We need a robot vacuum cleaner with a water tank, so that one machine sweeps and mops flats with hard floors and thin rugs. The customers are sellers who put their own names on it. Plan on 60,000 a year at a factory cost of 45 dollars, battery included, dock not.

It has to get under furniture with 100 mm of room, and between chair legs 400 mm apart with everything that sticks out. 3 kg empty at most. When vacuuming it crosses sills and rug edges of 12 mm, and it drives at 0.2 m/s or more. It carries 0.2 kg of dirt and water: at least 0.3 litres of dust, and water for 40 minutes of mopping. I want 1.2 kPa of suction and 1.5 hours on a charge, at about 22 W in a normal run and 14.8 V, the voltage of all our packs. Count on a run a day for two years. It must sweep along skirting boards, survive hair and furniture, and stay off the stairs.

It uses the dock we already sell: infrared beacon, and two sprung contacts on the centreline, 36 and 49 mm above the floor, 24 V at 0.5 A. The robot may stop 10 mm off to either side. The same adapter also has to plug in directly (5.5 x 2.1 plug). People will empty the robot while it stands on the dock, so that must work. Safety is IEC 60335-2-2, the pack IEC 62133. We have our own toolroom, presses, moulding and paint lines and final assembly. Within an hour's drive there are firms for machining, casting, forging, sheet metal, tube, springs, turned and headed parts, rubber, foam, textiles, electronics and motors, so don't let the process list hold you back.

**Design reasoning**

**What the floor and the furniture demand**

Loaded, the robot weighs 2.5 + 0.2 = 2.7 kg, or 26.5 N. The hard cases are a 12 mm sill, a knock on one side of the nose, hair in every shaft, and a user who pulls out a full bin while the robot stands on its dock.

I choose a round body. With the wheels 36 mm behind the middle, its nose sweeps a radius of 168 + 36 = 204 mm when it turns on the spot. The corners of an equally wide square front would sweep √(168² + 204²) = 264 mm. The bumper is 336 mm across. Side brushes at x = 122 with 55 mm of reach sweep out to 177, 9 mm beyond the bumper's flank, so the swept width is 354 mm.

A laser turret would navigate better. But it adds some 20 mm to a lid at 84, which makes 104 against a limit of 100, and it eats into 45 dollars. Wheel encoders and infrared sensors behind the bumper's panes do the job instead.

**Stacking the inside**

The rear decides the height. The battery bay's roof is at 35.4 mm, the fan duct's top at 51, and the blower stands from 53 to 75.5 under a deck at 79.5.

A bin that slides out at the rear would need the place of the 69 mm battery bay and the 70 mm blower. So bin and tank are one box in the middle, between the wheels and under the lid. It lifts straight out. The main board lies across the front, over the caster.

The dust chamber averages 100 x 74 x 57 mm, or 0.42 litres, less about 0.07 for filter and screen: 0.35 litres. The tank averages 45 x 75 x 44 mm, or 0.148 litres. The spigot ends 3.5 mm above its floor and leaves about 11 ml behind.

**Wheels that keep their grip**

A bought gearmotor in line with each axle would reach from the wheel's inner face at x = 100 inward by 31 mm of motor and about 20 of gearbox, to x = 49. The bin's side is at 76.5. So the motor lies ahead of the wheel, and the gear case itself is the swing arm, 56 mm from pivot to axle.

- **Gears.** Three spur stages give 50/12 x 52/12 x 45/12 = 67.7 to 1. The 2 W motor at 5,600 rpm gives 3.4 mN m. Times 67.7 and 0.73 for losses, that is 0.17 N m, against the 0.12 that each wheel is rated for.
- **Teeth.** At the peak of 0.3 N m the last mesh carries 0.3/0.01575 = 19 N. On a 4 mm face of module 0.7, with a form factor of 0.3, that is 23 N/mm², against some 40 where moist nylon yields. A stall at 1.1 A would near 60, so the bridge must limit the current.
- **Spring.** A tension spring of about 7.2 N pulls 47 mm above the pivot: 7.2 x 47/55.3 = 6 N at the tyre. With the mass near the disc's middle each wheel carries about 10 N, so on a flat floor the arms stay on their stops and hold the floor pan at 10 mm. Over a hollow the wheel follows by 24 mm.
- **Bearings.** The steel axle runs in two sintered bronze bushes. With the whole robot on one wheel the inner one takes 26.5 x 27/15 = 48 N, or 2.4 N/mm² on its 5 x 4 mm.

**Getting over a sill**

The nose has a slope from 14.5 down to 10 mm, and the caster's cheeks are skids. At a square 12 mm edge the wheel's lever is √(32.5² − 20.5²) = 25 mm. That needs 10 N x 25 mm = 0.25 N m of the 0.3 available, and a grip of 25/20.5 = 1.2. The tyre is therefore soft TPE with staggered blocks, 3 mm deep so that their edges hook on the sill.

Each side brush turns in a recess of the floor pan, 2 mm deep. Under a flat pan its arm, passing rearward with the caster up, would sit 1.4 mm too low and knock the sill. Here it clears the edge by 2 − 1.4 = 0.6 mm.

**Sweeping, and getting the hair out again**

The roller is 126 mm long between its caps and reaches 1 mm below the floor line, so the floor bends its blades and bristles. A belt stage of 3 and a gear stage of 2 let its motor lie above the hood. The 7 W motor gives 8.9 mN m x 6 x 0.85 = 45 mN m, against the 40 needed. A guard with two pull tabs frees the roller without tools.

The side brushes turn at about 170 rpm through 23.6 to 1. Their pinion and first gear are those of the wheel drive, so each of these two moulds serves four places in a robot.

**Air and water past one removable box**

The impeller is 54 mm across. At 15,000 rpm its tip runs at 42 m/s, and 1.2 x 42² = 2.1 kPa. A little over half of that as static pressure is the 1.2 kPa asked for. The blower is bought, brushless and on ball bearings, since it turns fastest.

The bin must seal at both ends and still lift out. Its front and rear lean 5 degrees, so foam squeezed by 0.8 mm is free after 0.8/sin 5° = 9 mm of lift. Upright faces would rub all the way.

A wick would feed the mop without a motor, but it goes on dripping on the dock. A small peristaltic pump stays shut when it stands. At 3 ml/min, 137 ml lasts 45 minutes. A curb under the bin collects spills, and a drain lets them out.

**A bumper that also docks**

The bumper slides 4 mm on two slotted arms. Two sprung levers push it out, and each works a light fork, so a hit on either side is noticed. Four cliff sensors look down. The dock holds the bumper in, so its top flange is bevelled to let the lid's front tips swing past. I estimate 0.4 mm there, still to be tested.

The contacts are plated brass strips 3 mm high and 36 long, at 34.6 to 37.6 and 47.8 to 50.8 mm.

**How the pieces are made**

A 45 s cycle times 60,000 is 750 hours a year, so one cavity is enough for each large part. A pressed steel pan 1 mm thick would weigh 0.0855 m² x 7.85 kg = 0.67 kg and still need every boss added. The chassis and shells are therefore moulded ABS, with walls of 2 to 2.5 mm, drafted ribs and cored bosses. Slides are spent only where an opening faces sideways.

Gears, bumper levers and sleeves are acetal or nylon. Axles and hinge pins are headed from wire, contacts stamped, bushes sintered, and foam seals and mop cloth die-cut. Motors, blower, pump, filter, belt, switches and the protected four-cell pack are bought.

**Wiring, assembly and service**

Six-core leads run to the wheels with slack at the swing arms. The leads of keys and bumper lie in loops, so they are plugged in with the top held 100 mm above the chassis.

Gearboxes and roller drive are built first, then screwed into the chassis from above. Duct, blower, pump, levers and main board follow. The top goes on with six screws from below, then the bumper's lower strip, battery, door, brushes and mop. The user reaches bin, filter, roller, side brushes, caster and mop. The battery is behind four screws.

**Check against the brief**

- Height: met, 86.5 of 100 mm over the receiver. Width: met, 354 of 400 mm over the sweeping tufts.
- Mass: met by estimate, 2.5 of 3 kg; the first build must be weighed.
- Speed: met, 75 rpm on 65 mm tyres is 0.25 m/s against 0.2.
- 12 mm sills: missed on a square edge. The grip of 1.2 is doubtful, and on a narrow sill the roller's guard, only 7.6 mm up, can catch. The brush arms clear the edge by 0.6 mm; play in the brush shaft and soft tyres can use that up, so it must be tried on a sill. Guard and brushes still need runners that lift them over a narrow sill. These must hang lower than the brush arms, which are 5.8 mm up, so they may drag on rugs, and their room between the roller's blades and the sweeping tufts is still to be shown. At a grip of 1 the tyres climb only 32.5 x (1 − cos 45°) = 9.5 mm; if their 3 mm blocks don't reach 1.2 in a trial, the wheels must grow to 82 mm, and the top must rise by some 7 mm to clear their housings, to 94 of the 100 mm allowed. Rug edges are to be tested. With the mop on, its plate is only 3 mm up and drags on narrow sills.
- Payload: met, 0.15 kg of water and 0.05 of dirt. Dust: met, 0.35 litres against 0.3. Mopping: met, 45 minutes against 40.
- Suction: not shown. A normal run gives the blower 10 of its 14 W, and 1.2 x (10/14)^(2/3) = 0.96 kPa. It needs a better impeller, or all 14 W: 26 W in all and 1.7 h. To be measured with the filter in.
- Run time: met on a new pack, 51.8 Wh x 0.86/22 W = 2.0 h at 14.8 V; full load at 31 W gives about 85 minutes. The 22 W is a sum of estimates, to be measured. After two years: to be tested. 1.5 h takes 2.6 Ah, which a pack of just that size holds only when new. The cells of 3.5 Ah, in the same 18650 size but dearer, may lose 1 − 2.6/3.5 = 26%. Cells that hold so much often lose more than a fifth, so they must be cycled 730 times before release. If they fade more, the buyer must be asked about a second pack. At the dock's 0.5 A a full charge takes over 7 hours.
- Two years: to be tested. That is 1,100 hours and 730 charges, and the brushed motors and the pack are the likely limits. Motors that don't last that long under load must become brushless.
- Skirting boards: 9 mm of overreach; that the robot keeps so close to a wall is to be tested. Hair, knocks and stairs: to be tested. The caster follows the front cliff sensors by 17 mm, so the robot must stop within 0.07 s.
- Adapter plug: met, a 5.5 x 2.1 jack. Dock contacts: met sideways, 16 mm of strip against 10; in height the upper one has 1.2 mm to spare, so the tolerances must be added up. Homing on the beacon: to be tested. Emptying on the dock: to be tested, because of the 0.4 mm; if tolerances use it up, the flange must be cut back. Freeing the bin takes an estimated 15 N, against about 22 N of robot that holds itself down.
- Safety standards: to be tested.
- 60,000 a year: met for each large part, with 750 hours on a single cavity. The press hours of all moulds together and the assembly time must still be worked out.
- Cost: not costed; every part must be priced against the 45 dollars. No turret, brushed motors and shared gears serve it; the dearer cells don't.
- Sellers' names: met, the lid is flat and takes a print.

The roller tray and the mop plate don't float, which is cheaper but follows uneven floors less well. This stays open: if they miss dirt on rugs or uneven tiles in trials, they must float. The model still lacks the runners.

design.py (build123d, millimetres) builds the pieces and their assembly, and ends with product, the parts list, where each made piece names the folder of its shop programs. Its other words: bodies: what moves as one, the first standing still; joins: how the copies of a body hold; joints: a tree, each at 0 in the pose drawn; stops: copies that meet at the end of a range; couples: gears, screws, belts and cables; followers: pushed along until they touch; rolls: how it runs on the floor; springs: their two ends; cables: drawn only; order: each copy with the way it comes from, and how far; show: about six seconds of the product at work; along: threaded on before the wire is fixed; limbs: a latch, tab or flap that bends as part of its piece; yearly: how many are made in a year; spec: the ratings, loads, sizes and flows of such a product; drives: what moves each axis; tools: tool points with their payload. Part 1 of 4:

FILE: design.py
"""Round robot vacuum and mop with a water tank. The nose points to -y; side is -1 at -x and +1 at +x."""
from functools import cache
from math import acos, asin, atan2, copysign, cos, degrees, hypot, pi, radians, sin, sqrt, tan

from build123d import *


SIDES = (-1, 1)
WALL, THIN = 2.4, 2.0
DRAFT, RIB_DRAFT, LEAN = 1.0, 0.6, 6.5  # degrees: deep walls, ribs and bosses, the bumper's face
PILOT, CLEAR, BOSS = 2.3, 3.2, 6.4  # for tapping screws of 2.9
SMALL_PILOT, SMALL_CLEAR, SMALL_BOSS = 1.75, 2.5, 4.6  # for tapping screws of 2.2
PRESS, PIN_PRESS, PLAY, LEAD_IN = 0.06, 0.02, 0.2, 0.3  # on the diameter; the chamfer of a seat

# Skin
TOP, DECK, DECK_UNDER = 84, 81.5, 79.5
LID_R, LIP_R, SHELL_R, BUMPER_R, SEAM = 146, 149.8, 165, 167.8, 0.5
LIP_TOP, LIP_SHIFT = 82.4, 2.2  # the lip is narrower at the sides
RIM = ((LID_R + SEAM, 83.4), (153.6, 81.6, 6), (159.4, 76, 4))
SHELL_END = ((140, -15.5), (LID_R, -11.5), (154, 5.5), (170, 14.5))
BUMPER_END = ((140, -18), (152.5, -15.5), (156.5, -2.5), (159, -1), (170, -2))
SKIRT, SKIRT_IN, SKIRT_R, WIDEST, STRIP_TOP, BUMPER_WALL, BUMPER_TRAVEL = 14, 148.9, 163.8, 18.5, 25, 2.5, 4
FLANGE_R, FLANGE_UNDER, FLANGE_TOP, TONGUE_HALF = 147.2, 77, 79, 27
FLANGE_BEVEL, FLANGE_LAND = 0.5, 0.5  # under the lip: the lid's tips swing past it while the dock holds the bumper in
CROWN = ((153.2, FLANGE_TOP), (156.6, 79.8, 4), (161.3, 75.4, 2))
PANE_LOW, PANE_HIGH, PANE_T = 45, 73.5, 1.3
MIDDLE_PANE, SIDE_PANE, SIDE_PANE_ANGLE = 20.7, 31.6, 53.2  # half angles, and where a side pane's middle lies
PANEL_HALF, PANEL_REAR, PANEL_CORNER, PANEL_BEVEL = 44.5, -52, 19, 3.8
EYE_Y, EYE_D, EYE_SEAT, EYE_TOP, EYE_SPIGOT = -148, 18, 81, 85, 14
SCOOP_R, SCOOP_BLEND, MOUND_BLEND = 15.6, 16, 3.5
CLEAN_Y, CLEAN_D, KEY_X, KEY_Y, KEY_L, KEY_W, KEY_CORNER = -89, 25.4, 15.4, -65, 15.2, 6, 2.4
GRIP_R, GRIP_HALF, GRIP_FLARE = 137, 30.5, 21
NOSE_STRIPS, STRIP_W, STRIP_T, STRIP_BEND = (34.6, 47.8), 3, 0.91, 1.1  # lower edges of the two charging strips
STRIP_R, STRIP_ARC, STRIP_FLAT, STRIP_TAB, STRIP_PROUD = 164, 10.4, 1.2, 6, 0.6
STRIP_FOLD, STRIP_FOLD_R = 4.4, 0.4  # its tabs are folded this far behind its crown

# Chassis
FLOOR, LEDGE, FLOOR_R, RAMP_R, NOSE_R = 10, 16.6, 141, 144.5, 150.5
FLOOR_TOP, LEDGE_TOP = FLOOR + WALL, LEDGE + WALL
TOWERS, TOWER_TOP = [(s * x, y) for s in SIDES for x, y in ((60, -89), (104, -42), (94, 100))], 58
CLIFFS = [(s * x, y, turn) for s in SIDES for x, y, turn in ((35, -129, 0), (124, -37, 0))]
CLIFF_L, CLIFF_W, CLIFF_H, CLIFF_HOOK = 18, 8, 11, 4
SKID_R, SKID_TOP, SKID_SPAN = 138.5, 14.5, 28  # the nose rides up a threshold of 14 on this slope
CLIP_W, CLIP_CATCH, CLIP_BACK, CLIP_FLARE = 8, 22, 50, 2.6
GUARD_CLIP, MOP_CLIP = (1.5, 0.55), (2.8, 0.8)  # root, barb
GUARD_CLIPS = [(s * x, y, turn) for s in SIDES for x, y, turn in ((25, -86.5, 180), (45, -33.5, 0))]
MOP_CLIPS = [(s * 108, 84, -s * 90) for s in SIDES] + [(0, 136.2, 0)]  # the third carries the tail, and keys the plate
FINGER_WELL, GUARD_TAB = (49, 67, -115, -95.5), 9
CURB_TOP, DRAIN, BAFFLE_Y, BAFFLE_TOP, BAFFLE_NOTCH = 24.8, (72, 46), 134.4, 52.8, (42, 54, 38)
RIB, CROSS_RIBS, LONG_RIBS = 1.4, ((-120, 22, 73.5), (-100, 11, 99), (-68, 90, 116), (-31, 90, 110)), ((72, -120, -86), (90.5, -109, 62), (84, 72, 114))  # where, from, to
RIB_TOP, RING_R, RING_WALLS = 17, 147, ((-24, 24, 32), (75, 84, 56), (-84, -75, 56), (124, 150, 56), (-150, -124, 56))  # from and to, in degrees from the nose, and the top

# Lid hinge, bumper guides, side wall and key tray
HINGE_Y, HINGE_Z, LID_OPEN, LID_STOP, HINGE_PLAY = -128, 82.3, 80, 18, 0.15
TRUNNION_IN, TRUNNION_OUT, TRUNNION_X = 2.5, 6.5, 41.2  # an arc under the panel, whose axis lies within the lid's thickness
ROOT_X, ROOT_Y, ROOT_T, ROOT_FLOOR = 72, (-110, -81), 1.7, 77.1  # the lid is thicker at its hinge
FINGER_X, FINGER_HEEL, FINGER_TOE = 49.5, 13, 4.3  # its fingers stop under the deck
STAY_X, STAY_Y, STAY_FLOOR, STAY_SQUEEZE = 41.2, -115.5, 76, 0.6
MAGNET_Y, TONGUE_R, TONGUE_UNDER = 131, 125, 79.2
ARM_X, ARM_Y, ARM_UNDER, SLEEVE_D, SLEEVE_FLANGE = 84, -100, 71, 6, 1.3
SENSOR_EYES, SENSOR_PLUG, NOSE_WIRE, RECEIVER_WIRE = (-71, -35, 0, 35, 71), 11.5, (19.3, -151.6), (-44, -147.5)  # angles are from the nose
HOMING_EYE, HOMING_WINDOW = (12, -154.2), (11.5, 19.5)  # each of the two receivers is shaded from the other side
COLUMNS = (*SENSOR_EYES[:2], -13, 13, *SENSOR_EYES[3:])
COLUMN_R, STRIP_POST, SENSOR_POSTS, SENSOR_POST_R = 162, 7.3, (-60, -26, 26, 60), 153.8
SHOE_L, SHOE_UNDER = 10, LEDGE_TOP + 0.2  # the bumper's shoes slide on lugs of the chassis
SENSOR_TOP, SENSOR_IN, SENSOR_OUT, SENSOR_SPAN = 63.6, 149.5, 159.2, 78
SWITCH_Z, JACK_Z, PORT_FACE, NICHE = 47, 30.5, 160.6, (-13, 13, 22, 57)
TRAY_HALF, TRAY_Y, TRAY_FLOOR = 38, (-122, -55), 73
KEY_BOSSES = [(s * 29, y) for s in SIDES for y in (-62, -98)]
PANEL_BOSSES = [(s * 32, -116) for s in SIDES]
KEYS = [(0, CLEAN_Y), (-KEY_X, KEY_Y), (KEY_X, KEY_Y)]
KEY_FLANGE, KEY_STEM, KEY_TRAVEL, KEY_PLAY, KEY_LEAD = 80.1, 78.9, 0.3, 0.3, (0, -115)
BOARD_T, BOARD_Z, BOARD_HALF, BOARD_Y = 1.6, 46, 51, (-136, -68)
BOARD_BOSSES = [(s * x, y) for s in SIDES for x, y in ((46, -90), (41, -119))]

# Bumper levers
LEVER_AT, LEVER_Z, LEVER_T, LEVER_NOSE_ANGLE, LEVER_TAIL = (24, -144), 35.5, 3, 22, (27, -105)
LEVER_SPRING_X, LEVER_SPRING_Y, FORK_AT, FORK_SEAT = 50, (-143.6, -129), (38, -106), 31
FORK_HALF, FORK_RIB = 3, (29.1, 42.5)

# Wheel modules. Gears are (module, pinion, wheel): 67.7 to 1
TRACK, AXLE_Y, WHEEL_R, TYRE_W, RIM_R, TREAD_R, TREADS = 220, 36, 32.5, 20, 28, 29.5, 18
WHEEL_GEARS, SHIFT, BACKLASH = ((0.5, 12, 50), (0.5, 12, 52), (0.7, 12, 45)), 0.3, 0.04
ARM_L, ARM_RISE, ARM_DROP, TRAIN_SLANT, HOOK_H = 56, 9, 25, 14, 47
CASE_X, CASE_H, CASE_WALL, CASE_R, MOTOR_RING, PIVOT_RING = 121, 15, 1.8, 19.3, 14.5, 6.5
AXLE_D, AXLE_END_D, BUSH_D, BUSH_L, BUSH_KEY, PIVOT_D, GEAR_PIN = 5, 4.4, 8, 3, 2, 4, 2
MOTOR_D, MOTOR_L, MOTOR_SCREW, SHAFT_D, ENCODER_PLUG = 24.4, 31, 8.5, 2, -14.5  # size 370 motor, M3 holes 17 apart
CASE_SCREWS = ((-61, 4), (-27, -20), (21, -4))
POD_IN, POD_MID, POD_OUT, POD_FRONT, POD_REAR, POD_STEP, POD_ROOF, POD_WALL = 98, 122.1, 140.3, 10, 71, 61.5, 57.5, 2.2
POD_EARS, PIVOT_PRESS = ((91.5, 20), (91.5, 62), (147, 40)), 0.03
SPRING_ANCHOR, SPRING_EYE, SPRING_RIM = 60, 2, 1.4
DROP_BODY, DROP_HOLES, DROP_PLUNGER, DROP_STROKE = (5.8, 12.8, 6.5), ((-3.25, 5), (3.25, 5)), 2.7, 2.2
DROP_SWITCH, DROP_PRESSED = (128, 8, POD_ROOF + POD_WALL + DROP_BODY[1] / 2), 1.5  # the arm presses it in the last 2 degrees of its drop
DROP_PILOT, DROP_PILOT_END = 1.5, 120.6

# Side brushes: 23.6 to 1. Their tips pass the bumper's flank by 9, and stay clear of the roller's ends
BRUSH_X, BRUSH_Y, BRUSH_TURN, BRUSH_REACH, BRUSH_GEARS = 122, -65, 50, 55, (WHEEL_GEARS[0], (0.5, 12, 68))
BRUSH_CASE_H, BRUSH_EARS, BRUSH_SHAFT, BRUSH_SQUARE = 9.8, ((-24, 0), (55, 0)), 7, 4.8
BRUSH_ROOF, BRUSH_ROOM, HUB_TOP = FLOOR + 2, 19.2, FLOOR_TOP + 2  # a round recess of the floor pan, so that the arms pass over a threshold of 12
HUB_UNDER, HUB_SOCKET, BRUSH_ARM_Z, BRUSH_ARM_HALF = 7, 10.4, 9.2, 2.1
TUFT_D, TUFT_ROOT, TUFT_DEPTH, TUFT_DIP = 2.4, (12, 9.4), 6, 15  # the sockets slope down, so that the floor bends the tufts

# Roller: a GT2 belt and a gear stage, 6 to 1. The floor bends its blades and bristles by 1
ROLLER_Y, ROLLER_Z, ROLLER_R, ROLLER_X, CORE_D, HOOD_R, HOOD_X = -60, 19, 20, (-66, 60), 20, 21, (-74, 66)
ROLLER_GEARS, PULLEYS, BELT_PITCH, BELT_CENTRES, ROLLER_SLANT = (0.6, 14, 28), (12, 36), 2, 22.7, 10
ROLLER_CASE_H, PULLEY_Z, ROLLER_SCREWS, HOOD_EARS = 13, 6.9, ((7, 15), (7, -15), (45.5, 0)), ((0, -88), (-62, -33), (58, -33))
ROLLER_BUSH, BELT_SETTING = (14, 11, 4.4), (-0.3, 0.5)  # the bush's outside, bore and length
JOURNAL = ROLLER_BUSH[1] - 0.3  # room for the nylon to swell by 2 % and to warm
DRIVE_SQUARE, DRIVE_L, DRIVE_LEAD_IN, ROLLER_POSE = 6, 6.2, 1.5, 55
DUCT_HALF, DUCT_Z, LIP_Y, LIP_HALF = 22.5, (24.5, 38.5), -39.5, 56

# Caster
CASTER_Y, CASTER_TRAIL, CASTER_R, CASTER_W, CASTER_WELL, CASTER_ROOF, CASTER_TOP, STEM_D = -120, 8, 11, 16, 21, 31, 41, 5
GRIP_RING, STEM_GROOVE_W, STEM_HEAD = (4, 1), 1.6, (7.6, 1.3)  # an O-ring's bore and cord

# Bin, tank, fan, battery and mop
BIN_HALF, BIN_Y, BIN_FLOOR, BIN_RIM, BIN_SPLIT, TANK_FLOOR = 76.5, (-28.6, 54), 14, 73, 27, 26.5
BIN_LEAN = 5  # its front and rear, so that it leaves the seals as it rises
WELL_HALF, WELL_Y, WELL_BOTTOM, WELL_REBATE, REBATE_Z = 80.3, (-30.2, 55.6), 25, 3.8, 72.5
BIN_HINGE_Z, HANDLE_X, HANDLE_Z, HANDLE_T, HANDLE_ARM, FILLER, FILLER_D = 76, 0, 77.2, 4.2, 3.8, (52, 12.7), 14
HANDLE_LUG = (HANDLE_X - 5.3, HANDLE_X + 3.5)
BIN_LEAD_IN, BIN_LIP, BIN_LIFT, BIN_PIN, BIN_EAR = 1.2, 3, 120, 6, 3.2
OUTLET_HALF, OUTLET_Z, SEAL_T, SEAL_W, SEAL_GAP, WINDOW_CHAMFER, INLET_BEAD = 22, (37, 48.5), 3, 3, 2.2, 0.7, 0.8
FILTER_X, FILTER_Z, FILTER_T, FILTER_FRAME, WEDGE = (-45, 25), (16, 68), 10, 4, 0.4
FILTER_SEAL_T, FILTER_GAP = 4, 3  # its seal is squeezed to the gap
FILTER_TAB, SCREEN_TAB, TAB_L, TAB_T = (-6, 14), (-34, -14), 10, 1.6
BAY_HALF, BAY_Y, BAY_TOP, DOOR_HALF, DOOR_Y, DOOR_T = 37.6, (62, 131), 33, 52, (60, 133), 2.2
PLUG_BAY, PLUG_AT, PLUG_BODY = (-49.5, -30, 75.2, 112.8), (-44, 84.5), (6.5, 14)
BAY_SCREWS = [(s * 45.5, y) for s in SIDES for y in (70, 118)]
FAN_Y, FAN_D, FAN_Z, FAN_H, FAN_EAR, FAN_INLET, DUCT_TOP = 97, 70, 53, 22.5, 40, 34, 51
DUCT_GROOVE, VENT_X, VENT_Z = 1, 40, 54
PUMP, PUMP_EAR, HOSE_Z, SPIGOT, DRIP, SPIGOT_D = (68, 96), 10.5, 20, (63.5, 40), (72.5, 66), 4
SPIGOT_EAR, NOZZLE_D, NOZZLE_BORE, HOSE = 5.5, 3.3, 1.6, (5, 3)
MOP_T, MOP_R, MOP_OUTLET, MOP_TAB, CLOTH_T, CLOTH_SQUEEZE = 2.2, 150, 55, (120, 137, 78, 92), 4, 1
MOP_UNDER, TAPE, TAPES = CLOTH_T - CLOTH_SQUEEZE, (60, 20, 0.5), ((-75, 92), (75, 92), (0, 120))


def polar(r, angle, x=0, y=0):
    return x + r * cos(radians(angle)), y + r * sin(radians(angle))


def from_nose(r, angle):
    return polar(r, angle - 90)


def centres(gears):
    module, pinion, wheel = gears
    return module * (pinion + wheel) / 2


def bumper_r(z):
    return BUMPER_R - (z - WIDEST) * tan(radians(LEAN))


def bin_y(end, z):
    """The bin's front (0) or rear (1) face at a height."""
    return BIN_Y[end] + (1 - 2 * end) * (BIN_RIM - z) * tan(radians(BIN_LEAN))


def arm_top(y):
    """The height of the swing arm's back when the wheel is up."""
    slope = radians(TRAIN_SLANT) - asin((CASE_R - MOTOR_RING) / -MOTOR_U)
    return WHEEL_R + (CASE_R - (y - AXLE_Y) * sin(slope)) / cos(slope)


# A swing arm's own frame: origin on the axle, u from the motor to the axle
SECOND_U = -centres(WHEEL_GEARS[2])
FIRST_U = SECOND_U - centres(WHEEL_GEARS[1])
MOTOR_U = FIRST_U - centres(WHEEL_GEARS[0])
PIVOT_UV = polar(ARM_L, 180 + ARM_RISE + TRAIN_SLANT)
HOOK_UV = polar(HOOK_H, 90 + TRAIN_SLANT, *PIVOT_UV)
PIVOT_Y, PIVOT_Z = polar(ARM_L, 180 + ARM_RISE, AXLE_Y, WHEEL_R)
BELLY = radians(ARM_DROP - ARM_RISE) + asin((CASE_R - PIVOT_RING) / ARM_L)
DROP_STOP_Y = PIVOT_Y + ((PIVOT_Z - FLOOR_TOP) * cos(BELLY) - PIVOT_RING) / sin(BELLY)  # the floor's edge that ends the drop
SPRING_X, SPRING_Z = CASE_X + CASE_H + THIN / 2, PIVOT_Z + HOOK_H
BRUSH_FIRST_U = centres(BRUSH_GEARS[1])
BRUSH_MOTOR_U = BRUSH_FIRST_U + centres(BRUSH_GEARS[0])
BRUSH_COVER_Z = LEDGE_TOP + BRUSH_CASE_H
SHOES = [from_nose(COLUMN_R, a) for a in COLUMNS[1:-1]]
JACK_U = centres(ROLLER_GEARS)
ROLLER_MOTOR_U = JACK_U + BELT_CENTRES
PULLEY_R = [teeth * BELT_PITCH / 2 / pi - 0.25 for teeth in PULLEYS]  # over the teeth
SLOT_X = PANEL_HALF + 0.1
BAY_ROOF, BOARD_TOP, KEY_BOARD_TOP = BAY_TOP + WALL, BOARD_Z + BOARD_T, TRAY_FLOOR + BOARD_T
DUCT_MID, SPIGOT_SCREWS = sum(DUCT_Z) / 2, [(x, y - SPIGOT_EAR) for x, y in (SPIGOT, DRIP)]
LEVER_NOSE = polar(bumper_r(LEVER_Z + LEVER_T) - BUMPER_WALL - 3, LEVER_NOSE_ANGLE - 90)
STRIP_END = Vector(polar(STRIP_FLAT, STRIP_ARC / 2, *polar(STRIP_R, STRIP_ARC / 2 - 90, 0, STRIP_R)))
STRIP_CORNER = Vector(polar(STRIP_BEND, STRIP_ARC / 2 + 90, STRIP_END.X, STRIP_END.Y))  # the centre of a tab's bend
BIN_LID_OPEN = 270 + degrees(asin((1 + (BIN_RIM - BIN_FLOOR - BIN_LEAD_IN) * tan(radians(DRAFT))) / (BIN_HINGE_Z - BIN_FLOOR - BIN_LEAD_IN)))  # it lies against the bin
ALONG_X = Plane.YZ  # sketches in y and z, drawn along x
ALONG_Y = Plane(origin=(0, 0, 0), x_dir=(1, 0, 0), z_dir=(0, -1, 0))  # sketches in x and z, drawn along -y


def brush_place(side, u=0):
    x, y = polar(u, 180 + BRUSH_TURN, BRUSH_X, BRUSH_Y)
    return side * x, y


def tuft_socket(side=1):
    """On the floor of a tuft's socket in the brush hub, facing out and down."""
    out, down = polar(1, -TUFT_DIP)
    return Plane(origin=(side * TUFT_ROOT[0], 0, TUFT_ROOT[1]), x_dir=(0, side, 0), z_dir=(side * out, 0, down))


def rear_plane(z=0):
    """Upright, through the robot's middle, facing the rear."""
    return Plane(origin=(0, 0, z), x_dir=(-1, 0, 0), z_dir=(0, 1, 0))


def bin_face(end):
    """On the bin's front (0) or rear (1), facing out; at the middle of its window, y is the height."""
    z, way = sum((DUCT_Z, OUTLET_Z)[end]) / 2, SIDES[end]
    plane = Plane(origin=(0, bin_y(end, z), z), x_dir=(-way, 0, 0), z_dir=(0, way * cos(radians(BIN_LEAN)), -sin(radians(BIN_LEAN))))
    return Plane(plane.location * Pos(0, -z))


FILTER_SEAT = Plane(origin=(0, bin_y(1, 0) - THIN, 0), x_dir=(1, 0, 0), z_dir=(0, *polar(1, 180 - BIN_LEAN))).location  # inside the bin's rear wall


# ---------------------------------------------------------------- sketches and features

def disc(d, x=0, y=0):
    with BuildSketch() as s:
        with Locations((x, y)):
            Circle(d / 2)
    return s.sketch


def box(x0, x1, y0, y1, r=0):
    with BuildSketch() as s:
        with Locations(((x0 + x1) / 2, (y0 + y1) / 2)):
            RectangleRounded(abs(x1 - x0), abs(y1 - y0), r) if r else Rectangle(abs(x1 - x0), abs(y1 - y0))
    return s.sketch


def square(w, h=None, r=0):
    return box(-w / 2, w / 2, -(h or w) / 2, (h or w) / 2, r)


def outline(*corners):
    """A polygon; a third number rounds that corner."""
    if sum(a[0] * b[1] - a[1] * b[0] for a, b in zip(corners, corners[1:] + corners[:1])) < 0:
        corners = corners[::-1]
    with BuildSketch() as s:
        with BuildLine():
            Polyline(*[c[:2] for c in corners], close=True)
        make_face()
        for x, y, r in [c for c in corners if len(c) == 3]:
            fillet(s.vertices().sort_by_distance((x, y, 0))[0], r)
    return s.sketch


def hull(*circles):
    """The outline that a band takes round circles (x, y, r), given anticlockwise."""
    pairs = list(zip(circles, circles[1:] + circles[:1]))
    ways = [degrees(atan2(b[1] - a[1], b[0] - a[0]) - acos((a[2] - b[2]) / hypot(b[0] - a[0], b[1] - a[1]))) for a, b in pairs]
    with BuildSketch() as s:
        with BuildLine():
            for k, (a, b) in enumerate(pairs):
                wrap = (ways[k] - ways[k - 1]) % 360
                ThreePointArc(*[polar(a[2], ways[k] - wrap * part, *a[:2]) for part in (1, 0.5, 0)])
                Line(polar(a[2], ways[k], *a[:2]), polar(b[2], ways[k], *b[:2]))
        make_face()
    return s.sketch


def crescent(inner, outer, start, end):
    """Part of a ring, between two angles from the nose."""
    with BuildSketch() as s:
        with BuildLine():
            for r in (inner, outer):
                ThreePointArc(*[from_nose(r, a) for a in (start, (start + end) / 2, end)])
            for a in (start, end):
                Line(from_nose(inner, a), from_nose(outer, a))
        make_face()
    return s.sketch


def gear(module, teeth, shift, turn=0.0):
    """Involute teeth of 20 degrees; turn is in pitches, from a tooth on +x."""
    pressure, pitch = radians(20), module * teeth / 2
    base, tip, root = pitch * cos(pressure), pitch + module * (0.92 + shift), pitch - module * (1.25 - shift)
    involute = lambda a: tan(a) - a
    half = lambda r: degrees((pi / 2 + 2 * shift * tan(pressure) - BACKLASH / module) / teeth + involute(pressure) - involute(acos(base / max(r, base))))
    flank = [max(root, base), (max(root, base) + tip) / 2, tip]
    edges = []
    for k in range(teeth):
        angle = (k + turn) * 360 / teeth
        for way in SIDES:
            edges.append(Edge.make_three_point_arc(*[polar(r, angle + way * half(r)) for r in flank]))
            if root < base:
                edges.append(Edge.make_line(polar(root, angle + way * half(root)), polar(base, angle + way * half(root))))
        edges.append(Edge.make_line(polar(tip, angle - half(tip)), polar(tip, angle + half(tip))))
        edges.append(Edge.make_line(polar(root, angle + half(root)), polar(root, angle + 360 / teeth - half(root))))
    return Face(Wire(edges))


def pulley(teeth, r):
    """GT2 grooves, 2 mm pitch."""
    with BuildSketch() as s:
        Circle(r)
        with PolarLocations(r - 0.15, teeth):
            Circle(0.6, mode=Mode.SUBTRACT)
    return s.sketch


def drawn(sketch, z0, z1, draft=None, on=Plane.XY):
    """The sketch at z0, extruded to z1 and narrowing by the draft. Up to 3 high it has none unless one is given."""
    height, solids = abs(z1 - z0), []
    draft = RIB_DRAFT * (height > 3) if draft is None else draft
    for face in sketch.faces():
        face = face if face.normal_at().Z > 0 else -face
        solid = Solid.extrude_taper(face, (0, 0, height), draft) if draft else Solid.extrude(face, (0, 0, height))
        solids.append((solid if z1 > z0 else solid.mirror(Plane.XY)).moved(on.location * Location((0, 0, z0))))
    return solids


def pad(sketch, z0, z1, draft=None, on=Plane.XY, mode=Mode.ADD):
    add(drawn(sketch, z0, z1, draft, on), mode=mode)


def pocket(sketch, z0, z1, draft=None, on=Plane.XY):
    pad(sketch, z0, z1, draft, on, Mode.SUBTRACT)


def post(d, z0, z1, at=((0, 0),), draft=None, on=Plane.XY, mode=Mode.ADD):
    """Round bosses, d across at z0."""
    height = abs(z1 - z0)
    less = height * tan(radians(RIB_DRAFT * (height > 3) if draft is None else draft))
    feet = [Plane(on.from_local_coords((x, y, z0)), on.x_dir, on.z_dir * (1 if z1 > z0 else -1)) for x, y in at]
    add([Solid.make_cone(d / 2, d / 2 - less, height, foot) if less else Solid.make_cylinder(d / 2, height, foot) for foot in feet], mode=mode)


def hole(d, z0, z1, at=((0, 0),), draft=0, on=Plane.XY):
    post(d, z0, z1, at, draft, on, Mode.SUBTRACT)


def seat(d, z0, z1, at=((0, 0),), draft=0):
    """Holes with a lead-in at their mouth, z0."""
    hole(d, z0, z1, at, draft)
    hole(d + 2 * LEAD_IN, z0, z0 + copysign(LEAD_IN + 0.1, z1 - z0), at, 45)


def cored(d, z0, z1, at=((0, 0),)):
    """Deep holes, drafted from their mouth at z0 and d across half way in."""
    seat(d + abs(z1 - z0) * tan(radians(RIB_DRAFT)), z0, z1, at, RIB_DRAFT)


def sector(section, start, end):
    """The section (r, z) revolved between two angles from the nose."""
    return Solid.revolve(Rot(0, 0, start - 180) * (Plane.YZ * outline(*section).face()), end - start, Axis.Z)


def spun(*profile):
    """The profile (r, z) revolved about z, with its seam at the rear."""
    return Solid.revolve(Plane.YZ * outline(*profile).face(), 360, Axis.Z)


def turned(*profile, mode=Mode.ADD):
    add(spun(*profile), mode=mode)


def places(spots):
    return Locations(*[Location((x, y, 0), turn) for x, y, turn in spots])


def both(x, y):
    return [(side * x, y) for side in SIDES]


def mirrored(part, about):
    with BuildPart() as p:
        add(part)
        mirror(about=about, mode=Mode.REPLACE)
    return p.part


def clip_window():
    """Under a clip's barb, where the mould's steel reaches it."""
    return box(-CLIP_W / 2 - 0.5, CLIP_W / 2 + 0.5, 1, 2.6)


def clip_crest(barb):
    return CLIP_CATCH + (barb + 0.2) / tan(radians(CLIP_BACK))


def clip(root, thick, barb):
    """A hook that passes a slot of the floor and catches on its collar; the barb looks to +y, and its back slopes so that a hand pulls it off."""
    crest = clip_crest(barb)
    pad(outline((1 - thick, root - 1), (1, root - 1), (1.15, CLIP_CATCH - 0.05), (1.3 + barb, crest), (1.3 + barb, crest + 0.4),
                (0.8, crest + 2.5), (0, crest + 2.5)), -CLIP_W / 2, CLIP_W / 2, 0, ALONG_X)
    pad(square(CLIP_W, 8), root - 1, crest + 3, mode=Mode.INTERSECT)


def mop_socket(wall=0.0):
    """The slot of a mop clip, which flares downward so that the clip can tilt in it; with wall, its collar."""
    half, foot = CLIP_W / 2 + 0.4 + wall, FLOOR + wall
    with BuildPart(mode=Mode.PRIVATE) as p:
        pad(outline((-half - CLIP_FLARE, foot), (half + CLIP_FLARE, foot), (half, CLIP_CATCH), (-half, CLIP_CATCH)), -5, 5, 0, ALONG_Y)
        pad(box(-12, 12, -1.55 - wall, 1.45 + wall), foot, CLIP_CATCH, mode=Mode.INTERSECT)
    return p.part


def cliff_window():
    """Under the hooks of a cliff sensor."""
    return square(CLIFF_HOOK + 1, CLIFF_W + 0.5)


def cliff_hooks():
    side, top = CLIFF_W / 2 + 0.1, FLOOR_TOP + CLIFF_H + 0.1
    hook = ((side + 0.15, FLOOR_TOP - 0.5), (side + 1.5, FLOOR_TOP - 0.5), (side + 1.2, top + 2.2), (side + 0.3, top + 2.2), (side - 0.6, top + 0.4), (side - 0.6, top), (side, top))
    with BuildPart(mode=Mode.PRIVATE) as p:
        for way in SIDES:
            pad(outline(*[(way * y, z) for y, z in hook]), -CLIFF_HOOK / 2, CLIFF_HOOK / 2, 0, ALONG_X)
        pad(square(CLIFF_HOOK, 20), FLOOR_TOP - 0.5, top + 3, mode=Mode.INTERSECT)
    return p.part


def hinge_pin(d, length):
    """The profile of a headed pin; it is knurled under its head."""
    return ((0, -0.3 * d - 0.2), (0.8 * d, -0.3 * d - 0.2), (0.8 * d, 0), (d / 2, 0), (d / 2, length - 0.3), (d / 2 - 0.2, length), (0, length))


# ---------------------------------------------------------------- chassis and top shell

def ahead_of(end):
    """All that lies ahead of a slanted end line on both sides."""
    return outline(*end, (end[-1][0], -180), (-end[-1][0], -180), *[(-x, y) for x, y in reversed(end)])


def wheel_opening(side):
    return outline(*[(side * x, y) for x, y in ((POD_IN, DROP_STOP_Y - 0.07), (POD_OUT, DROP_STOP_Y - 0.07), (POD_OUT, POD_STEP), (POD_MID, POD_STEP), (POD_MID, POD_REAR), (POD_IN, POD_REAR))])


def skid_cut(more=0.0):
    slope = (SKID_TOP - FLOOR) / (RAMP_R - SKID_R)
    return sector(((SKID_R - (1 + more) / slope, FLOOR - 1), (RAMP_R + 1, FLOOR - 1), (RAMP_R + 1, SKID_TOP + slope + more)), -SKID_SPAN, SKID_SPAN)


def plenum_plan(more=0.0):
    return box(-OUTLET_HALF - 2 - more, OUTLET_HALF + 2 + more, BAY_Y[0] + 2 - more, FAN_Y + 25 + more, 6 + more)


def plug_bay_plan(more=0.0):
    x0, x1, y0, y1 = PLUG_BAY
    return box(x0 - more, x1, y0 - more, y1 + more, 2 + more)


def well_plan(more=0.0, longer=0.0):
    return box(-WELL_HALF - more, WELL_HALF + more, WELL_Y[0] - more - longer, WELL_Y[1] + more + longer, 3 + more)


def finger_well_plan(side, more=0.0):
    x0, x1, y0, y1 = FINGER_WELL
    return box(side * (x0 - more), side * (x1 + more), y0 - more, y1 + more, 3 + more)


def brush_openings():
    return [drawn(disc(BRUSH_SHAFT + 4.7, *at), LEDGE_TOP, FLOOR) for at in both(BRUSH_X, BRUSH_Y)]


def make_chassis():
    roller_end = HOOD_X[1] + ROLLER_CASE_H + THIN + 2.5
    pod_ears = [(s * x, y) for s in SIDES for x, y in POD_EARS]
    low_bosses = pod_ears + list(HOOD_EARS) + [(PUMP[0] + s * PUMP_EAR, PUMP[1]) for s in SIDES]
    brush_ears = [[brush_place(s, u) for s in SIDES] for u, _ in BRUSH_EARS]
    with BuildPart() as p:
        # floor, ramp and ledge; the front is cut back for the bumper's travel
        turned((0, FLOOR), (FLOOR_R, FLOOR, 2), (RAMP_R, LEDGE), (SHELL_R, LEDGE), (SHELL_R, LEDGE_TOP), (RAMP_R - 1.5, LEDGE_TOP), (FLOOR_R - 1.5, FLOOR_TOP), (0, FLOOR_TOP))
        for side in SIDES:  # lips that locate the top shell
            pad(crescent(SHELL_R - 5, SHELL_R - 2.9, side * 108, side * 172), LEDGE_TOP, LEDGE_TOP + 2.5)
        with BuildPart(mode=Mode.SUBTRACT):
            pad(box(-170, 170, -170, SHELL_END[2][1] + 4), LEDGE - 1, LEDGE_TOP + 1, 0)
            hole(2 * NOSE_R, LEDGE - 1, LEDGE_TOP + 1)
        # stock for the nose's slope, and the lugs that carry the bumper and take its knocks
        add(sector(((FLOOR_R + 1, FLOOR + 3), (RAMP_R - 0.05, FLOOR + 3), (RAMP_R, LEDGE + 0.1), (FLOOR_R + 1, LEDGE + 0.1)), -SKID_SPAN, SKID_SPAN))
        for x, y in SHOES:
            pad(box(x - 4, x + 4, y + STRIP_POST / 2 + BUMPER_TRAVEL, -sqrt((RAMP_R + 0.5) ** 2 - (abs(x) - 4) ** 2)), LEDGE, LEDGE_TOP)
        # the curb that makes a tub of the bin's well, with its drain and its notches for the roller tray and the hose
        pad(well_plan(1), FLOOR_TOP, CURB_TOP)
        pocket(well_plan(-1), CURB_TOP, FLOOR_TOP)
        hole(3, FLOOR, FLOOR_TOP, [DRAIN])
        for x, half in [(0, DUCT_HALF + SEAL_W + 0.5)] + [(x, 4) for x, _ in HOOD_EARS[1:]]:
            pocket(box(x - half, x + half, WELL_Y[0] - 2, WELL_Y[0] + 2), CURB_TOP, ROLLER_Z - 0.2)
        pocket(box(SPIGOT[0] - 2.8, SPIGOT[0] + 2.8, WELL_Y[1] - 2, WELL_Y[1] + 2), CURB_TOP, HOSE_Z - 2.8)
        # the lower wall of the exhaust chamber, and the collars and bosses of the side brush drives
        with BuildPart(mode=Mode.ADD):
            pad(box(-100, 100, BAY_Y[1], BAY_Y[1] + WALL), FLOOR + 1, BAFFLE_TOP, 0.5)
            pocket(box(*BAFFLE_NOTCH[:2], BAY_Y[1] - 2, BAY_Y[1] + 5), BAFFLE_TOP, BAFFLE_NOTCH[2])
            post(15.4, FLOOR + 1, LEDGE_TOP, both(BRUSH_X, BRUSH_Y))
            post(2 * (BRUSH_ROOM + THIN), FLOOR + 1, BRUSH_ROOF + WALL, both(BRUSH_X, BRUSH_Y))  # the roofs of their recesses
            post(BOSS, FLOOR + 1, BRUSH_COVER_Z - THIN, sum(brush_ears, []))
            turned((0, FLOOR + 1), (FLOOR_R - 0.8, FLOOR + 1), (RAMP_R - 0.7, LEDGE + 1), (SHELL_R - 3, LEDGE + 1), (SHELL_R - 6.5, FAN_Z), (0, FAN_Z), mode=Mode.INTERSECT)
        hole(2 * BRUSH_ROOM, FLOOR - 1, BRUSH_ROOF, both(BRUSH_X, BRUSH_Y))
        post(15, LEDGE + 1, FLOOR, both(BRUSH_X, BRUSH_Y))
        # ring wall and floor ribs
        for start, end, top in RING_WALLS:
            lean = (top - LEDGE) * tan(radians(RIB_DRAFT))
            with BuildPart(mode=Mode.ADD):
                add(sector(((RING_R - WALL, LEDGE + 1), (RING_R, LEDGE + 1), (RING_R - lean, top), (RING_R - WALL + lean, top)), start, end))
                pad(outline((0, 0), from_nose(200, start), from_nose(200, end)), LEDGE + 1, top, mode=Mode.INTERSECT)
        for side in SIDES:
            for y, x0, x1 in CROSS_RIBS:
                pad(box(side * x0, side * x1, y - RIB / 2, y + RIB / 2), FLOOR_TOP, RIB_TOP)
            for x, y0, y1 in LONG_RIBS:
                pad(box(side * x - RIB / 2, side * x + RIB / 2, y0, y1), FLOOR_TOP, RIB_TOP)
        # battery bay, with room for the plug, the rebate of its door and the groove of the fan duct's seal
        pad(box(-DOOR_HALF - WALL, DOOR_HALF + WALL, DOOR_Y[0] - WALL, DOOR_Y[1] + WALL, 14), FLOOR_TOP, FLOOR_TOP + DOOR_T)
        pad(box(-BAY_HALF - WALL, BAY_HALF + WALL, BAY_Y[0] - WALL, BAY_Y[1] + WALL, 4), FLOOR_TOP, BAY_ROOF)
        pad(plug_bay_plan(WALL), FLOOR_TOP, BAY_ROOF)
        post(BOSS, FLOOR_TOP, BAY_ROOF, BAY_SCREWS)
        with Locations(*BAY_SCREWS):
            pad(square(10, 1.6), FLOOR_TOP, BAY_TOP)
        pocket(box(-DOOR_HALF - 0.3, DOOR_HALF + 0.3, DOOR_Y[0] - 0.3, DOOR_Y[1] + 0.3, 12.3), FLOOR, FLOOR + DOOR_T)
        pocket(box(-BAY_HALF, BAY_HALF, *BAY_Y, 2), FLOOR + DOOR_T, BAY_TOP)
        pocket(plug_bay_plan(), FLOOR + DOOR_T, BAY_TOP)
        with Locations(PLUG_AT):
            pocket(square(PLUG_BODY[0] + PLAY, PLUG_BODY[1] + PLAY), BAY_TOP, BAY_ROOF)
        with BuildSketch() as groove:
            add(plenum_plan(3.2))
            add(plenum_plan(-0.2), mode=Mode.SUBTRACT)
        pocket(groove.sketch, BAY_ROOF, BAY_ROOF - DUCT_GROOVE)
        cored(SMALL_PILOT, FLOOR + DOOR_T, FLOOR + 11, BAY_SCREWS)
        cored(PILOT, BAY_ROOF, FLOOR + 12.5, BAY_SCREWS)
        # caster well and socket
        with Locations((0, CASTER_Y)):
            post(2 * (CASTER_WELL + WALL), FLOOR + 1, CASTER_ROOF + WALL)
            post(9, CASTER_ROOF + WALL, CASTER_TOP)
            hole(2 * CASTER_WELL, FLOOR, CASTER_ROOF, draft=RIB_DRAFT)
            hole(STEM_D + 0.3, CASTER_ROOF, CASTER_TOP)
            hole(STEM_D + 1.5, CASTER_ROOF, CASTER_ROOF + 1.2, draft=30)  # it squeezes the grip ring in
        # finger wells under the guard's tabs
        for side in SIDES:
            pad(finger_well_plan(side, POD_WALL), FLOOR_TOP, LEDGE_TOP + POD_WALL)
            pocket(finger_well_plan(side), FLOOR, LEDGE_TOP)
        # hollow towers for the top shell's screws
        post(11.6, FLOOR + 1, TOWER_TOP, TOWERS)
        hole(7.8, FLOOR, TOWER_TOP - WALL, TOWERS, RIB_DRAFT)
        hole(CLEAR, TOWER_TOP - WALL, TOWER_TOP, TOWERS)
        # curbs under the wheel housings, seats of the lever springs, and ribs that carry the bin
        for side in SIDES:
            pad(box(side * (POD_IN - POD_WALL), side * (POD_OUT + POD_WALL), PIVOT_Y - 7, POD_FRONT + 10), FLOOR_TOP, LEDGE_TOP)
            pad(box(side * (POD_IN - POD_WALL), side * (POD_MID + POD_WALL), POD_FRONT, POD_REAR + POD_WALL), FLOOR_TOP, LEDGE_TOP)
            pocket(box(side * POD_IN, side * POD_OUT, PIVOT_Y - 8, DROP_STOP_Y + 1), LEDGE_TOP, FLOOR_TOP)
            pocket(wheel_opening(side), LEDGE_TOP, FLOOR - 1)
            x, y = side * LEVER_SPRING_X, LEVER_SPRING_Y[1]
            pad(box(x - 4.6, x + 4.6, y - 3.5, y + 2), FLOOR_TOP, LEVER_Z + 5)
            pocket(box(x - 2.6, x + 2.6, y - 5, y), LEVER_Z + 5, FLOOR_TOP + 3)
            pad(box(x - 0.8, x + 0.8, y - 3.2, y + 0.5), FLOOR_TOP, LEVER_Z - 0.9)
        with Locations(*[(x, 0) for x in (-65, -25, 15)]):
            pad(box(-0.8, 0.8, BIN_Y[0] + 3, BIN_Y[1] + 4), FLOOR_TOP, BIN_FLOOR)
        with Locations((0, -10), (0, 25)):
            pad(box(-POD_IN + 1, POD_IN - 1, -0.8, 0.8), FLOOR_TOP, BIN_FLOOR)
        # openings for the roller and the side brushes' shafts
        for opening in brush_openings():
            add(opening, mode=Mode.SUBTRACT)
        pocket(box(HOOD_X[0], roller_end, ROLLER_Y - HOOD_R, ROLLER_Y + HOOD_R, 1), FLOOR, FLOOR_TOP)
        pocket(box(HOOD_X[0] - 11, HOOD_X[0] + 1, ROLLER_Y - 6.4, ROLLER_Y + 6.4), FLOOR, FLOOR_TOP)
        # pockets and windows of the cliff sensors, collars for the clips
        hooks = cliff_hooks()
        with places(CLIFFS):
            pad(square(CLIFF_L + 3.6, CLIFF_W + 3.6, 1.5), FLOOR_TOP, FLOOR_TOP + 3)
            pocket(square(CLIFF_L + PLAY, CLIFF_W + PLAY), FLOOR_TOP, FLOOR_TOP + 3)
            pocket(square(CLIFF_HOOK + 3, CLIFF_W + 4), FLOOR_TOP, FLOOR_TOP + 3)
            pocket(square(CLIFF_L + 0.4, CLIFF_W + 0.4), LEDGE_TOP + 0.5, FLOOR_TOP + 3)
            pocket(square(CLIFF_L - 4, CLIFF_W - 3, 1), FLOOR, FLOOR_TOP)
            pocket(cliff_window(), FLOOR, FLOOR_TOP)
            add(hooks)
        with places(GUARD_CLIPS):
            pad(square(CLIP_W + 4.4, 6.4, 1), FLOOR_TOP, CLIP_CATCH)
            pocket(square(CLIP_W + 0.8, 2.6), CLIP_CATCH, FLOOR)
        collar, slot = mop_socket(1.8), mop_socket()
        with places(MOP_CLIPS):
            add(collar)
            add(slot, mode=Mode.SUBTRACT)
        # bosses
        for spots, floor in zip(brush_ears, (LEDGE_TOP, FLOOR_TOP + 1)):
            cored(PILOT, BRUSH_COVER_Z - THIN, floor, spots)
        post(BOSS, FLOOR_TOP - 1, LEDGE_TOP, [b for b in low_bosses if hypot(*b) < RAMP_R])
        post(BOSS, LEDGE + 1, FLOOR, both(*POD_EARS[2]))
        hole(PILOT, LEDGE_TOP, FLOOR + 1.2, low_bosses)
        for spots, top in ((BOARD_BOSSES, BOARD_Z), (both(*FORK_AT), FORK_SEAT)):
            post(BOSS + 0.6, FLOOR_TOP, top, spots)
            cored(PILOT, top, top - 9.5, spots)
            hole(3.4, FLOOR, top - 11.5, spots, RIB_DRAFT)
        for side in SIDES:  # a rib lines up each light fork; its end stops the lever while the bumper is off
            y = FORK_AT[1] - FORK_HALF + 0.1
            pad(box(side * FORK_RIB[0], side * FORK_RIB[1], y - THIN, y), FLOOR_TOP, LEVER_Z + LEVER_T / 2)
        post(7.6, LEDGE + 0.5, LEVER_Z - 0.1, both(*LEVER_AT))
        post(5.6, LEVER_Z - 0.1, LEVER_Z + LEVER_T + 0.2, both(*LEVER_AT), 0)
        cored(PILOT, LEVER_Z + LEVER_T + 0.2, LEVER_Z - 7.5, both(*LEVER_AT))
        hole(3.6, LEDGE, LEVER_Z - 9, both(*LEVER_AT), RIB_DRAFT)
        post(8, FLOOR_TOP, HOSE_Z - 3.5, [SPIGOT, DRIP])
        post(SMALL_BOSS, FLOOR_TOP, LEDGE_TOP, SPIGOT_SCREWS)
        cored(SMALL_PILOT, LEDGE_TOP, FLOOR_TOP + 1, SPIGOT_SCREWS)
        seat(SPIGOT_D + PLAY, HOSE_Z - 3.5, HOSE_Z - 8, [SPIGOT], RIB_DRAFT)
        seat(SPIGOT_D + PLAY + 0.1, HOSE_Z - 3.5, FLOOR, [DRIP], RIB_DRAFT)
        # the nose's slope, which nothing stands out of
        add(skid_cut(), mode=Mode.SUBTRACT)
    return p.part


def grip_plan(more=0.0):
    """The wedge of the rim that the lid's grip takes."""
    foot = sqrt(GRIP_R**2 - GRIP_HALF**2)
    side = [(GRIP_HALF + more + (y - foot) * tan(radians(GRIP_FLARE)), y) for y in (110, 175)]
    return outline(*side, *[(-x, y) for x, y in reversed(side)])


def nose(inset):
    """The deck's front edge, with the scoop round the receiver."""
    with BuildSketch() as s:
        with Locations((0, -LIP_SHIFT)):
            Circle(LIP_R - LIP_SHIFT - inset)
        with Locations((0, EYE_Y)):
            Circle(SCOOP_R + inset, mode=Mode.SUBTRACT)
        fillet([v for v in s.vertices() if v.Y < -100 and hypot(v.X, v.Y) > LIP_R - inset - 0.2], SCOOP_BLEND - inset)
    return s.sketch


def panel_plan(more=0.0):
    half, rear = PANEL_HALF + more, PANEL_REAR + more
    return outline((-half, -170), (half, -170), (half, rear, PANEL_CORNER + more), (-half, rear, PANEL_CORNER + more))


def key_tray_plan(more=0.0):
    return box(-TRAY_HALF - more, TRAY_HALF + more, TRAY_Y[0] - more, TRAY_Y[1] + more, 8 + more)


@cache
def grip_recess():
    with BuildPart() as p:
        turned((122, 79), (141, 79), (152, 71), (166, 71), (166, 86), (121.8, 86))
        pad(grip_plan(0.8), 87, 70, DRAFT, mode=Mode.INTERSECT)
    return p.part


def shell_gap():
    return ahead_of([(x, y + 0.7) for x, y in SHELL_END])


@cache
def bumper_room():
    """What the top shell leaves to the bumper."""
    with BuildPart() as p:
        pad(shell_gap(), LEDGE_TOP - 1, TOP + 1)
        pocket(nose(0), DECK_UNDER, TOP + 1, 0)
    return p.part


def vents():
    with BuildSketch() as s:
        with Locations(*both(VENT_X, VENT_Z)):
            with GridLocations(25, 5, 2, 5):
                SlotOverall(22, 2.6)
    return s.sketch


def port_cuts():
    """The niche at the rear, and its openings for the rocker switch and the charging jack."""
    openings = (Pos(0, SWITCH_Z) * square(19.2, 12.9), disc(8.2, 0, JACK_Z))
    return [drawn(box(*NICHE, 3), PORT_FACE, 172, 0, rear_plane()), *[drawn(opening, PORT_FACE, 155, 0, rear_plane()) for opening in openings]]


def root_recess(side, more=0.0):
    """In the deck, under the lid's thick root; behind the finger's slot the deck stays whole, as its stop."""
    x0, x1, x2 = SLOT_X - more, FINGER_X + 2.5 - more, ROOT_X + 1 + more
    y0, y1, y2 = HINGE_Y + 3, HINGE_Y + LID_STOP + more, ROOT_Y[1] + 1 + more
    return outline(*[(side * x, y) for x, y in ((x0, y0), (x2, y0), (x2, y2), (x1, y2), (x1, y1), (x0, y1))])


def hinge_drum(side, r, x0, x1, top):
    """Round the lid's axis and below top; its ends are drafted downward."""
    with BuildPart(mode=Mode.PRIVATE) as p:
        post(2 * r, side * (x0 - 1), side * (x1 + 1), [(HINGE_Y, HINGE_Z)], 0, ALONG_X)
        pad(box(side * x0, side * x1, HINGE_Y - r - 1, HINGE_Y + r + 1), top, HINGE_Z - r - 1, mode=Mode.INTERSECT)
    return p.part


def cradle(side):
    return hinge_drum(side, TRUNNION_OUT + HINGE_PLAY, TRUNNION_X - 0.3, SLOT_X + 0.2, DECK)


def stay_plan(more=0.0):
    """A dovetail; the origin lies on its back, and its nose looks to +x."""
    mouth, nose = SLOT_X - STAY_X, PANEL_HALF + SEAM + STAY_SQUEEZE - STAY_X
    half = [(0, 3.6 + more), (mouth, 2.9 + more), (nose, 2.3 + more)]
    return outline(*half, *[(x, -y) for x, y in reversed(half)])


STAYS = [(s * STAY_X, STAY_Y, 90 - s * 90) for s in SIDES]

def make_top_shell():
    with BuildPart() as p:
        # deck, rim and rear wall
        turned((0, DECK), (LID_R + SEAM, DECK), *RIM, (SHELL_R, LEDGE_TOP), (SHELL_R - WALL, LEDGE_TOP), (157.1, 75, 2), (152.4, DECK_UNDER), (0, DECK_UNDER))
        # walls that close the rim behind the bumper's ends
        with BuildPart(mode=Mode.ADD):
            for side in SIDES:
                pad(outline(*[(side * x, y) for x, y in ((LID_R - 0.5, -13.5), (155, 4.5), (165, 8.5), (165, 14.7), (152.2, 7.9), (143.6, -10.5))]), DECK, 50)
            turned((140, 45), (161.3, 45), (158.3, 75.4), (153, 80.5), (140, 80.5), mode=Mode.INTERSECT)
        add(bumper_room(), mode=Mode.SUBTRACT)
        # the front lip is bevelled, and gives way to the panel
        with BuildPart(mode=Mode.SUBTRACT):
            turned((LID_R, LIP_TOP + 0.2), (LIP_R + 0.5, DECK - 0.1), (LIP_R + 0.5, TOP + 1), (LID_R, TOP + 1))
            pad(box(-170, 170, -170, SHELL_END[1][1]), DECK - 1, TOP + 1, 0, mode=Mode.INTERSECT)
        pocket(panel_plan(0.2), DECK, TOP)
        # recesses for the lid's roots, slots for its tips and fingers, its stops, its cradles and the pockets of its stays
        with BuildSketch() as floors:
            for side in SIDES:
                add(root_recess(side, THIN))
            Circle(LID_R - BUMPER_TRAVEL, mode=Mode.INTERSECT)
        pad(floors.sketch, DECK_UNDER, ROOT_FLOOR)
        with BuildSketch() as slots:
            for side in SIDES:
                add(box(side * SLOT_X, side * (ROOT_X + 1), -150, HINGE_Y + 3))
                add(root_recess(side))
            Circle(LID_R + 1.1, mode=Mode.INTERSECT)
        pocket(slots.sketch, DECK_UNDER, TOP, 0)
        for side in SIDES:
            stop, end = HINGE_Y + LID_STOP, HINGE_Y + LID_STOP + FINGER_TOE + 1
            pocket(box(side * SLOT_X, side * (FINGER_X + 0.5), HINGE_Y, end), ROOT_FLOOR, DECK_UNDER)
            pad(outline((stop, DECK_UNDER), (end, DECK_UNDER), (end, DECK_UNDER - (end - stop) * tan(radians(90 + DRAFT - LID_OPEN)))), side * SLOT_X, side * (FINGER_X + 0.5), 0, ALONG_X)
            pad(box(side * (SLOT_X - THIN), side * SLOT_X, STAY_Y, end + 6), DECK_UNDER, STAY_FLOOR - 1.5)
            pad(box(side * (STAY_X - THIN), side * SLOT_X, STAY_Y - 5.6, STAY_Y + 5.6), DECK_UNDER, STAY_FLOOR - 1.5)
            add(hinge_drum(side, TRUNNION_OUT + POD_WALL, TRUNNION_X - WALL, SLOT_X, DECK_UNDER))
            add(cradle(side), mode=Mode.SUBTRACT)
        with places(STAYS):
            pocket(stay_plan(), DECK, STAY_FLOOR)
        # recess under the grip
        with BuildPart(mode=Mode.ADD):
            turned((119.6, 80), (119.7, 76.6), (140.2, 76.6), (151.2, 68.6), (158.6, 68.6), (158.2, 75.4), (153, 80.5))
            pad(grip_plan(0.8 + WALL), 87, 68, DRAFT, mode=Mode.INTERSECT)
        add(grip_recess(), mode=Mode.SUBTRACT)
        hole(6.1, 76.6, 79, [(0, MAGNET_Y)])
        # bin well with its rebate for the handle, its two notches and the ribs that guide the bin onto its spigot, and the key tray
        pad(well_plan(THIN), DECK, WELL_BOTTOM, DRAFT)
        pad(well_plan(THIN, WELL_REBATE), DECK, REBATE_Z - THIN, DRAFT)
        pocket(well_plan(), DECK, WELL_BOTTOM, DRAFT)
        pocket(well_plan(0, WELL_REBATE), DECK, REBATE_Z, DRAFT)
        pocket(box(-27, 27, WELL_Y[0] - 5, WELL_Y[0] + 5), WELL_BOTTOM, 43)
        pocket(box(-27, 27, WELL_Y[1] - 5, WELL_Y[1] + 5), WELL_BOTTOM, 53)
        for side in SIDES:
            face = lambda z: (side * (BIN_HALF + 0.1 + (z - WELL_BOTTOM) * tan(radians(RIB_DRAFT))), z)
            for y in (-10, 35):
                with BuildPart(mode=Mode.ADD):
                    pad(outline(face(WELL_BOTTOM), face(64), (side * WELL_HALF, 71), (side * (WELL_HALF - 0.5), WELL_BOTTOM)), -y - 1.2, -y + 1.2, 0, ALONG_Y)
                    pad(box(-90, 90, y - 1.1, y + 1.1), WELL_BOTTOM, 72, mode=Mode.INTERSECT)
        pad(key_tray_plan(THIN), DECK, TRAY_FLOOR - THIN, DRAFT)
        pocket(key_tray_plan(), DECK, TRAY_FLOOR, DRAFT)
        hole(SMALL_CLEAR, TRAY_FLOOR - THIN, TRAY_FLOOR, KEY_BOSSES + PANEL_BOSSES)
        pocket(box(-8, 8, KEY_LEAD[1] - 6, KEY_LEAD[1] + 6, 2), TRAY_FLOOR - THIN, TRAY_FLOOR)
        # ribs and bosses under the deck
        for side in SIDES:
            with Locations((0, -44), (0, 8), (0, 48)):
                pad(box(side * (WELL_HALF + 1), side * 126, -0.7, 0.7), DECK_UNDER, 74.5)
            pad(box(side * 59.3, side * 60.7, -78, WELL_Y[0] - WELL_REBATE - 1), DECK_UNDER, 74.5)
        post(BOSS + 0.4, DECK_UNDER, TOWER_TOP, TOWERS)
        cored(PILOT - 0.1, TOWER_TOP, ROOT_FLOOR, TOWERS)
        post(7.6, DECK_UNDER, ARM_UNDER + THIN + 0.2, both(ARM_X, ARM_Y))
        cored(PILOT, ARM_UNDER + THIN + 0.2, DECK_UNDER + 0.5, both(ARM_X, ARM_Y))
        # the upper wall of the exhaust chamber, which the blower's mouth passes; exhaust slots, switch and jack
        with BuildPart(mode=Mode.ADD):
            pad(box(-100, 100, BAFFLE_Y, BAFFLE_Y + 1.8), DECK_UNDER, BAFFLE_TOP - 2, 0.5)
            pocket(box(7.4, FAN_D / 2 - 0.4, BAFFLE_Y - 1, BAFFLE_Y + 3), BAFFLE_TOP - 2, FAN_Z + 14.3)
            turned((0, 45), (161.3, 45), (158.3, 75.4), (153, 80.5), (0, 80.5), mode=Mode.INTERSECT)
            add(grip_recess(), mode=Mode.SUBTRACT)
        pocket(vents(), 140, 170, 0, rear_plane())
        with BuildPart(mode=Mode.ADD):
            pad(box(NICHE[0] - THIN, NICHE[1] + THIN, PORT_FACE - THIN, 170), NICHE[3] + 8, LEDGE_TOP, 0.5)
            turned((150, LEDGE_TOP), (SHELL_R - 1, LEDGE_TOP), (158.4, 76), (150, 76), mode=Mode.INTERSECT)
        for cut in port_cuts():
            add(cut, mode=Mode.SUBTRACT)
    return p.part


def trunnion_section():
    """The part of a ring about the hinge that stays under the panel, both shut and open."""
    with BuildSketch() as s:
        Circle(TRUNNION_OUT)
        Circle(TRUNNION_IN, mode=Mode.SUBTRACT)
        for turn in (0, -LID_OPEN - 3):
            add(Rot(0, 0, turn) * box(-10, 10, -10, DECK - 0.1 - HINGE_Z), mode=Mode.INTERSECT)
    return Pos(HINGE_Y, HINGE_Z) * s.sketch


def make_lid():
    edge = PANEL_HALF + SEAM
    under = DECK_UNDER - HINGE_Z  # the finger's toe comes up flat under the deck when the lid is open
    stop = polar(hypot(LID_STOP, under), degrees(atan2(under, LID_STOP)) - LID_OPEN, HINGE_Y, HINGE_Z)
    knee, toe = (polar(length, -90 - DRAFT, *stop) for length in (-0.5, FINGER_TOE))
    heel, front = HINGE_Y + FINGER_HEEL, HINGE_Y - TRUNNION_OUT - 0.5
    with BuildPart() as p:
        turned((0, DECK), (LID_R, DECK), (LID_R - 0.05, TOP, 0.8), (0, TOP))
        pocket(panel_plan(SEAM), DECK, TOP)
        with BuildSketch() as notch:
            add(grip_plan(0.2))
            Circle(GRIP_R - 0.2, mode=Mode.SUBTRACT)
        pocket(notch.sketch, DECK, TOP)
        for side in SIDES:  # thick roots, stop fingers and trunnions
            with BuildPart(mode=Mode.ADD):
                pad(outline((HINGE_Y - 2, DECK), (HINGE_Y - 2, DECK - ROOT_T), (ROOT_Y[0], DECK - ROOT_T), (ROOT_Y[1], DECK)), side * (edge + 1), side * ROOT_X, 0, ALONG_X)
                post(2 * LID_R - 2, DECK, DECK - ROOT_T, mode=Mode.INTERSECT)
                pocket(box(side * PANEL_HALF, side * (FINGER_X + 3), HINGE_Y + LID_STOP - 0.5, ROOT_Y[1] + 1), DECK, DECK - ROOT_T)
            with BuildPart(mode=Mode.ADD):
                pad(outline((heel, DECK), knee, toe, (HINGE_Y - FINGER_TOE, toe[1]), (front, DECK)), side * (edge - 1), side * (FINGER_X + 1), 0, ALONG_X)
                pad(box(side * edge, side * FINGER_X, front - 1, heel + 1), DECK, toe[1] - 1, mode=Mode.INTERSECT)
            for section, x in ((disc(2 * TRUNNION_OUT, HINGE_Y, HINGE_Z), edge - 0.2), (trunnion_section(), TRUNNION_X)):
                with BuildPart(mode=Mode.ADD):
                    pad(section, side * (x - 1), side * (edge + 1), 0, ALONG_X)
                    pad(box(side * x, side * FINGER_X, front, heel), HINGE_Z - TRUNNION_OUT - 1, DECK, mode=Mode.INTERSECT)
    return p.part


def make_lid_stay():
    """A soft brake block: the lid's finger rubs on its nose, which holds the lid open."""
    height, nose = DECK - 0.1 - STAY_FLOOR, PANEL_HALF + SEAM + STAY_SQUEEZE - STAY_X
    with BuildPart() as p:
        pad(stay_plan(0.2), height, 0)
        pocket(outline((nose - 1.1, 0), (nose + 0.1, 0), (nose + 0.1, 1.2)), -4, 4, 0, ALONG_Y)
    return p.part


GRIP_UNDERSIDE = ((TONGUE_R, TONGUE_UNDER), (138.5, TONGUE_UNDER), (140, 81.7), (146, 81.7), (152.6, 79.8), (157.2, 75.4), (157.3, 74.6))


def make_grip():
    with BuildPart() as p:
        turned(*GRIP_UNDERSIDE, (159.5, 74.6), (159.4, 76.3, 2), (153.6, 81.9, 6), (145, TOP), (GRIP_R, TOP), (GRIP_R, DECK), (TONGUE_R, DECK))
        pad(grip_plan(), 74, TOP + 1, mode=Mode.INTERSECT)
        hole(6.1, TONGUE_UNDER, DECK, [(0, MAGNET_Y)])
    return p.part
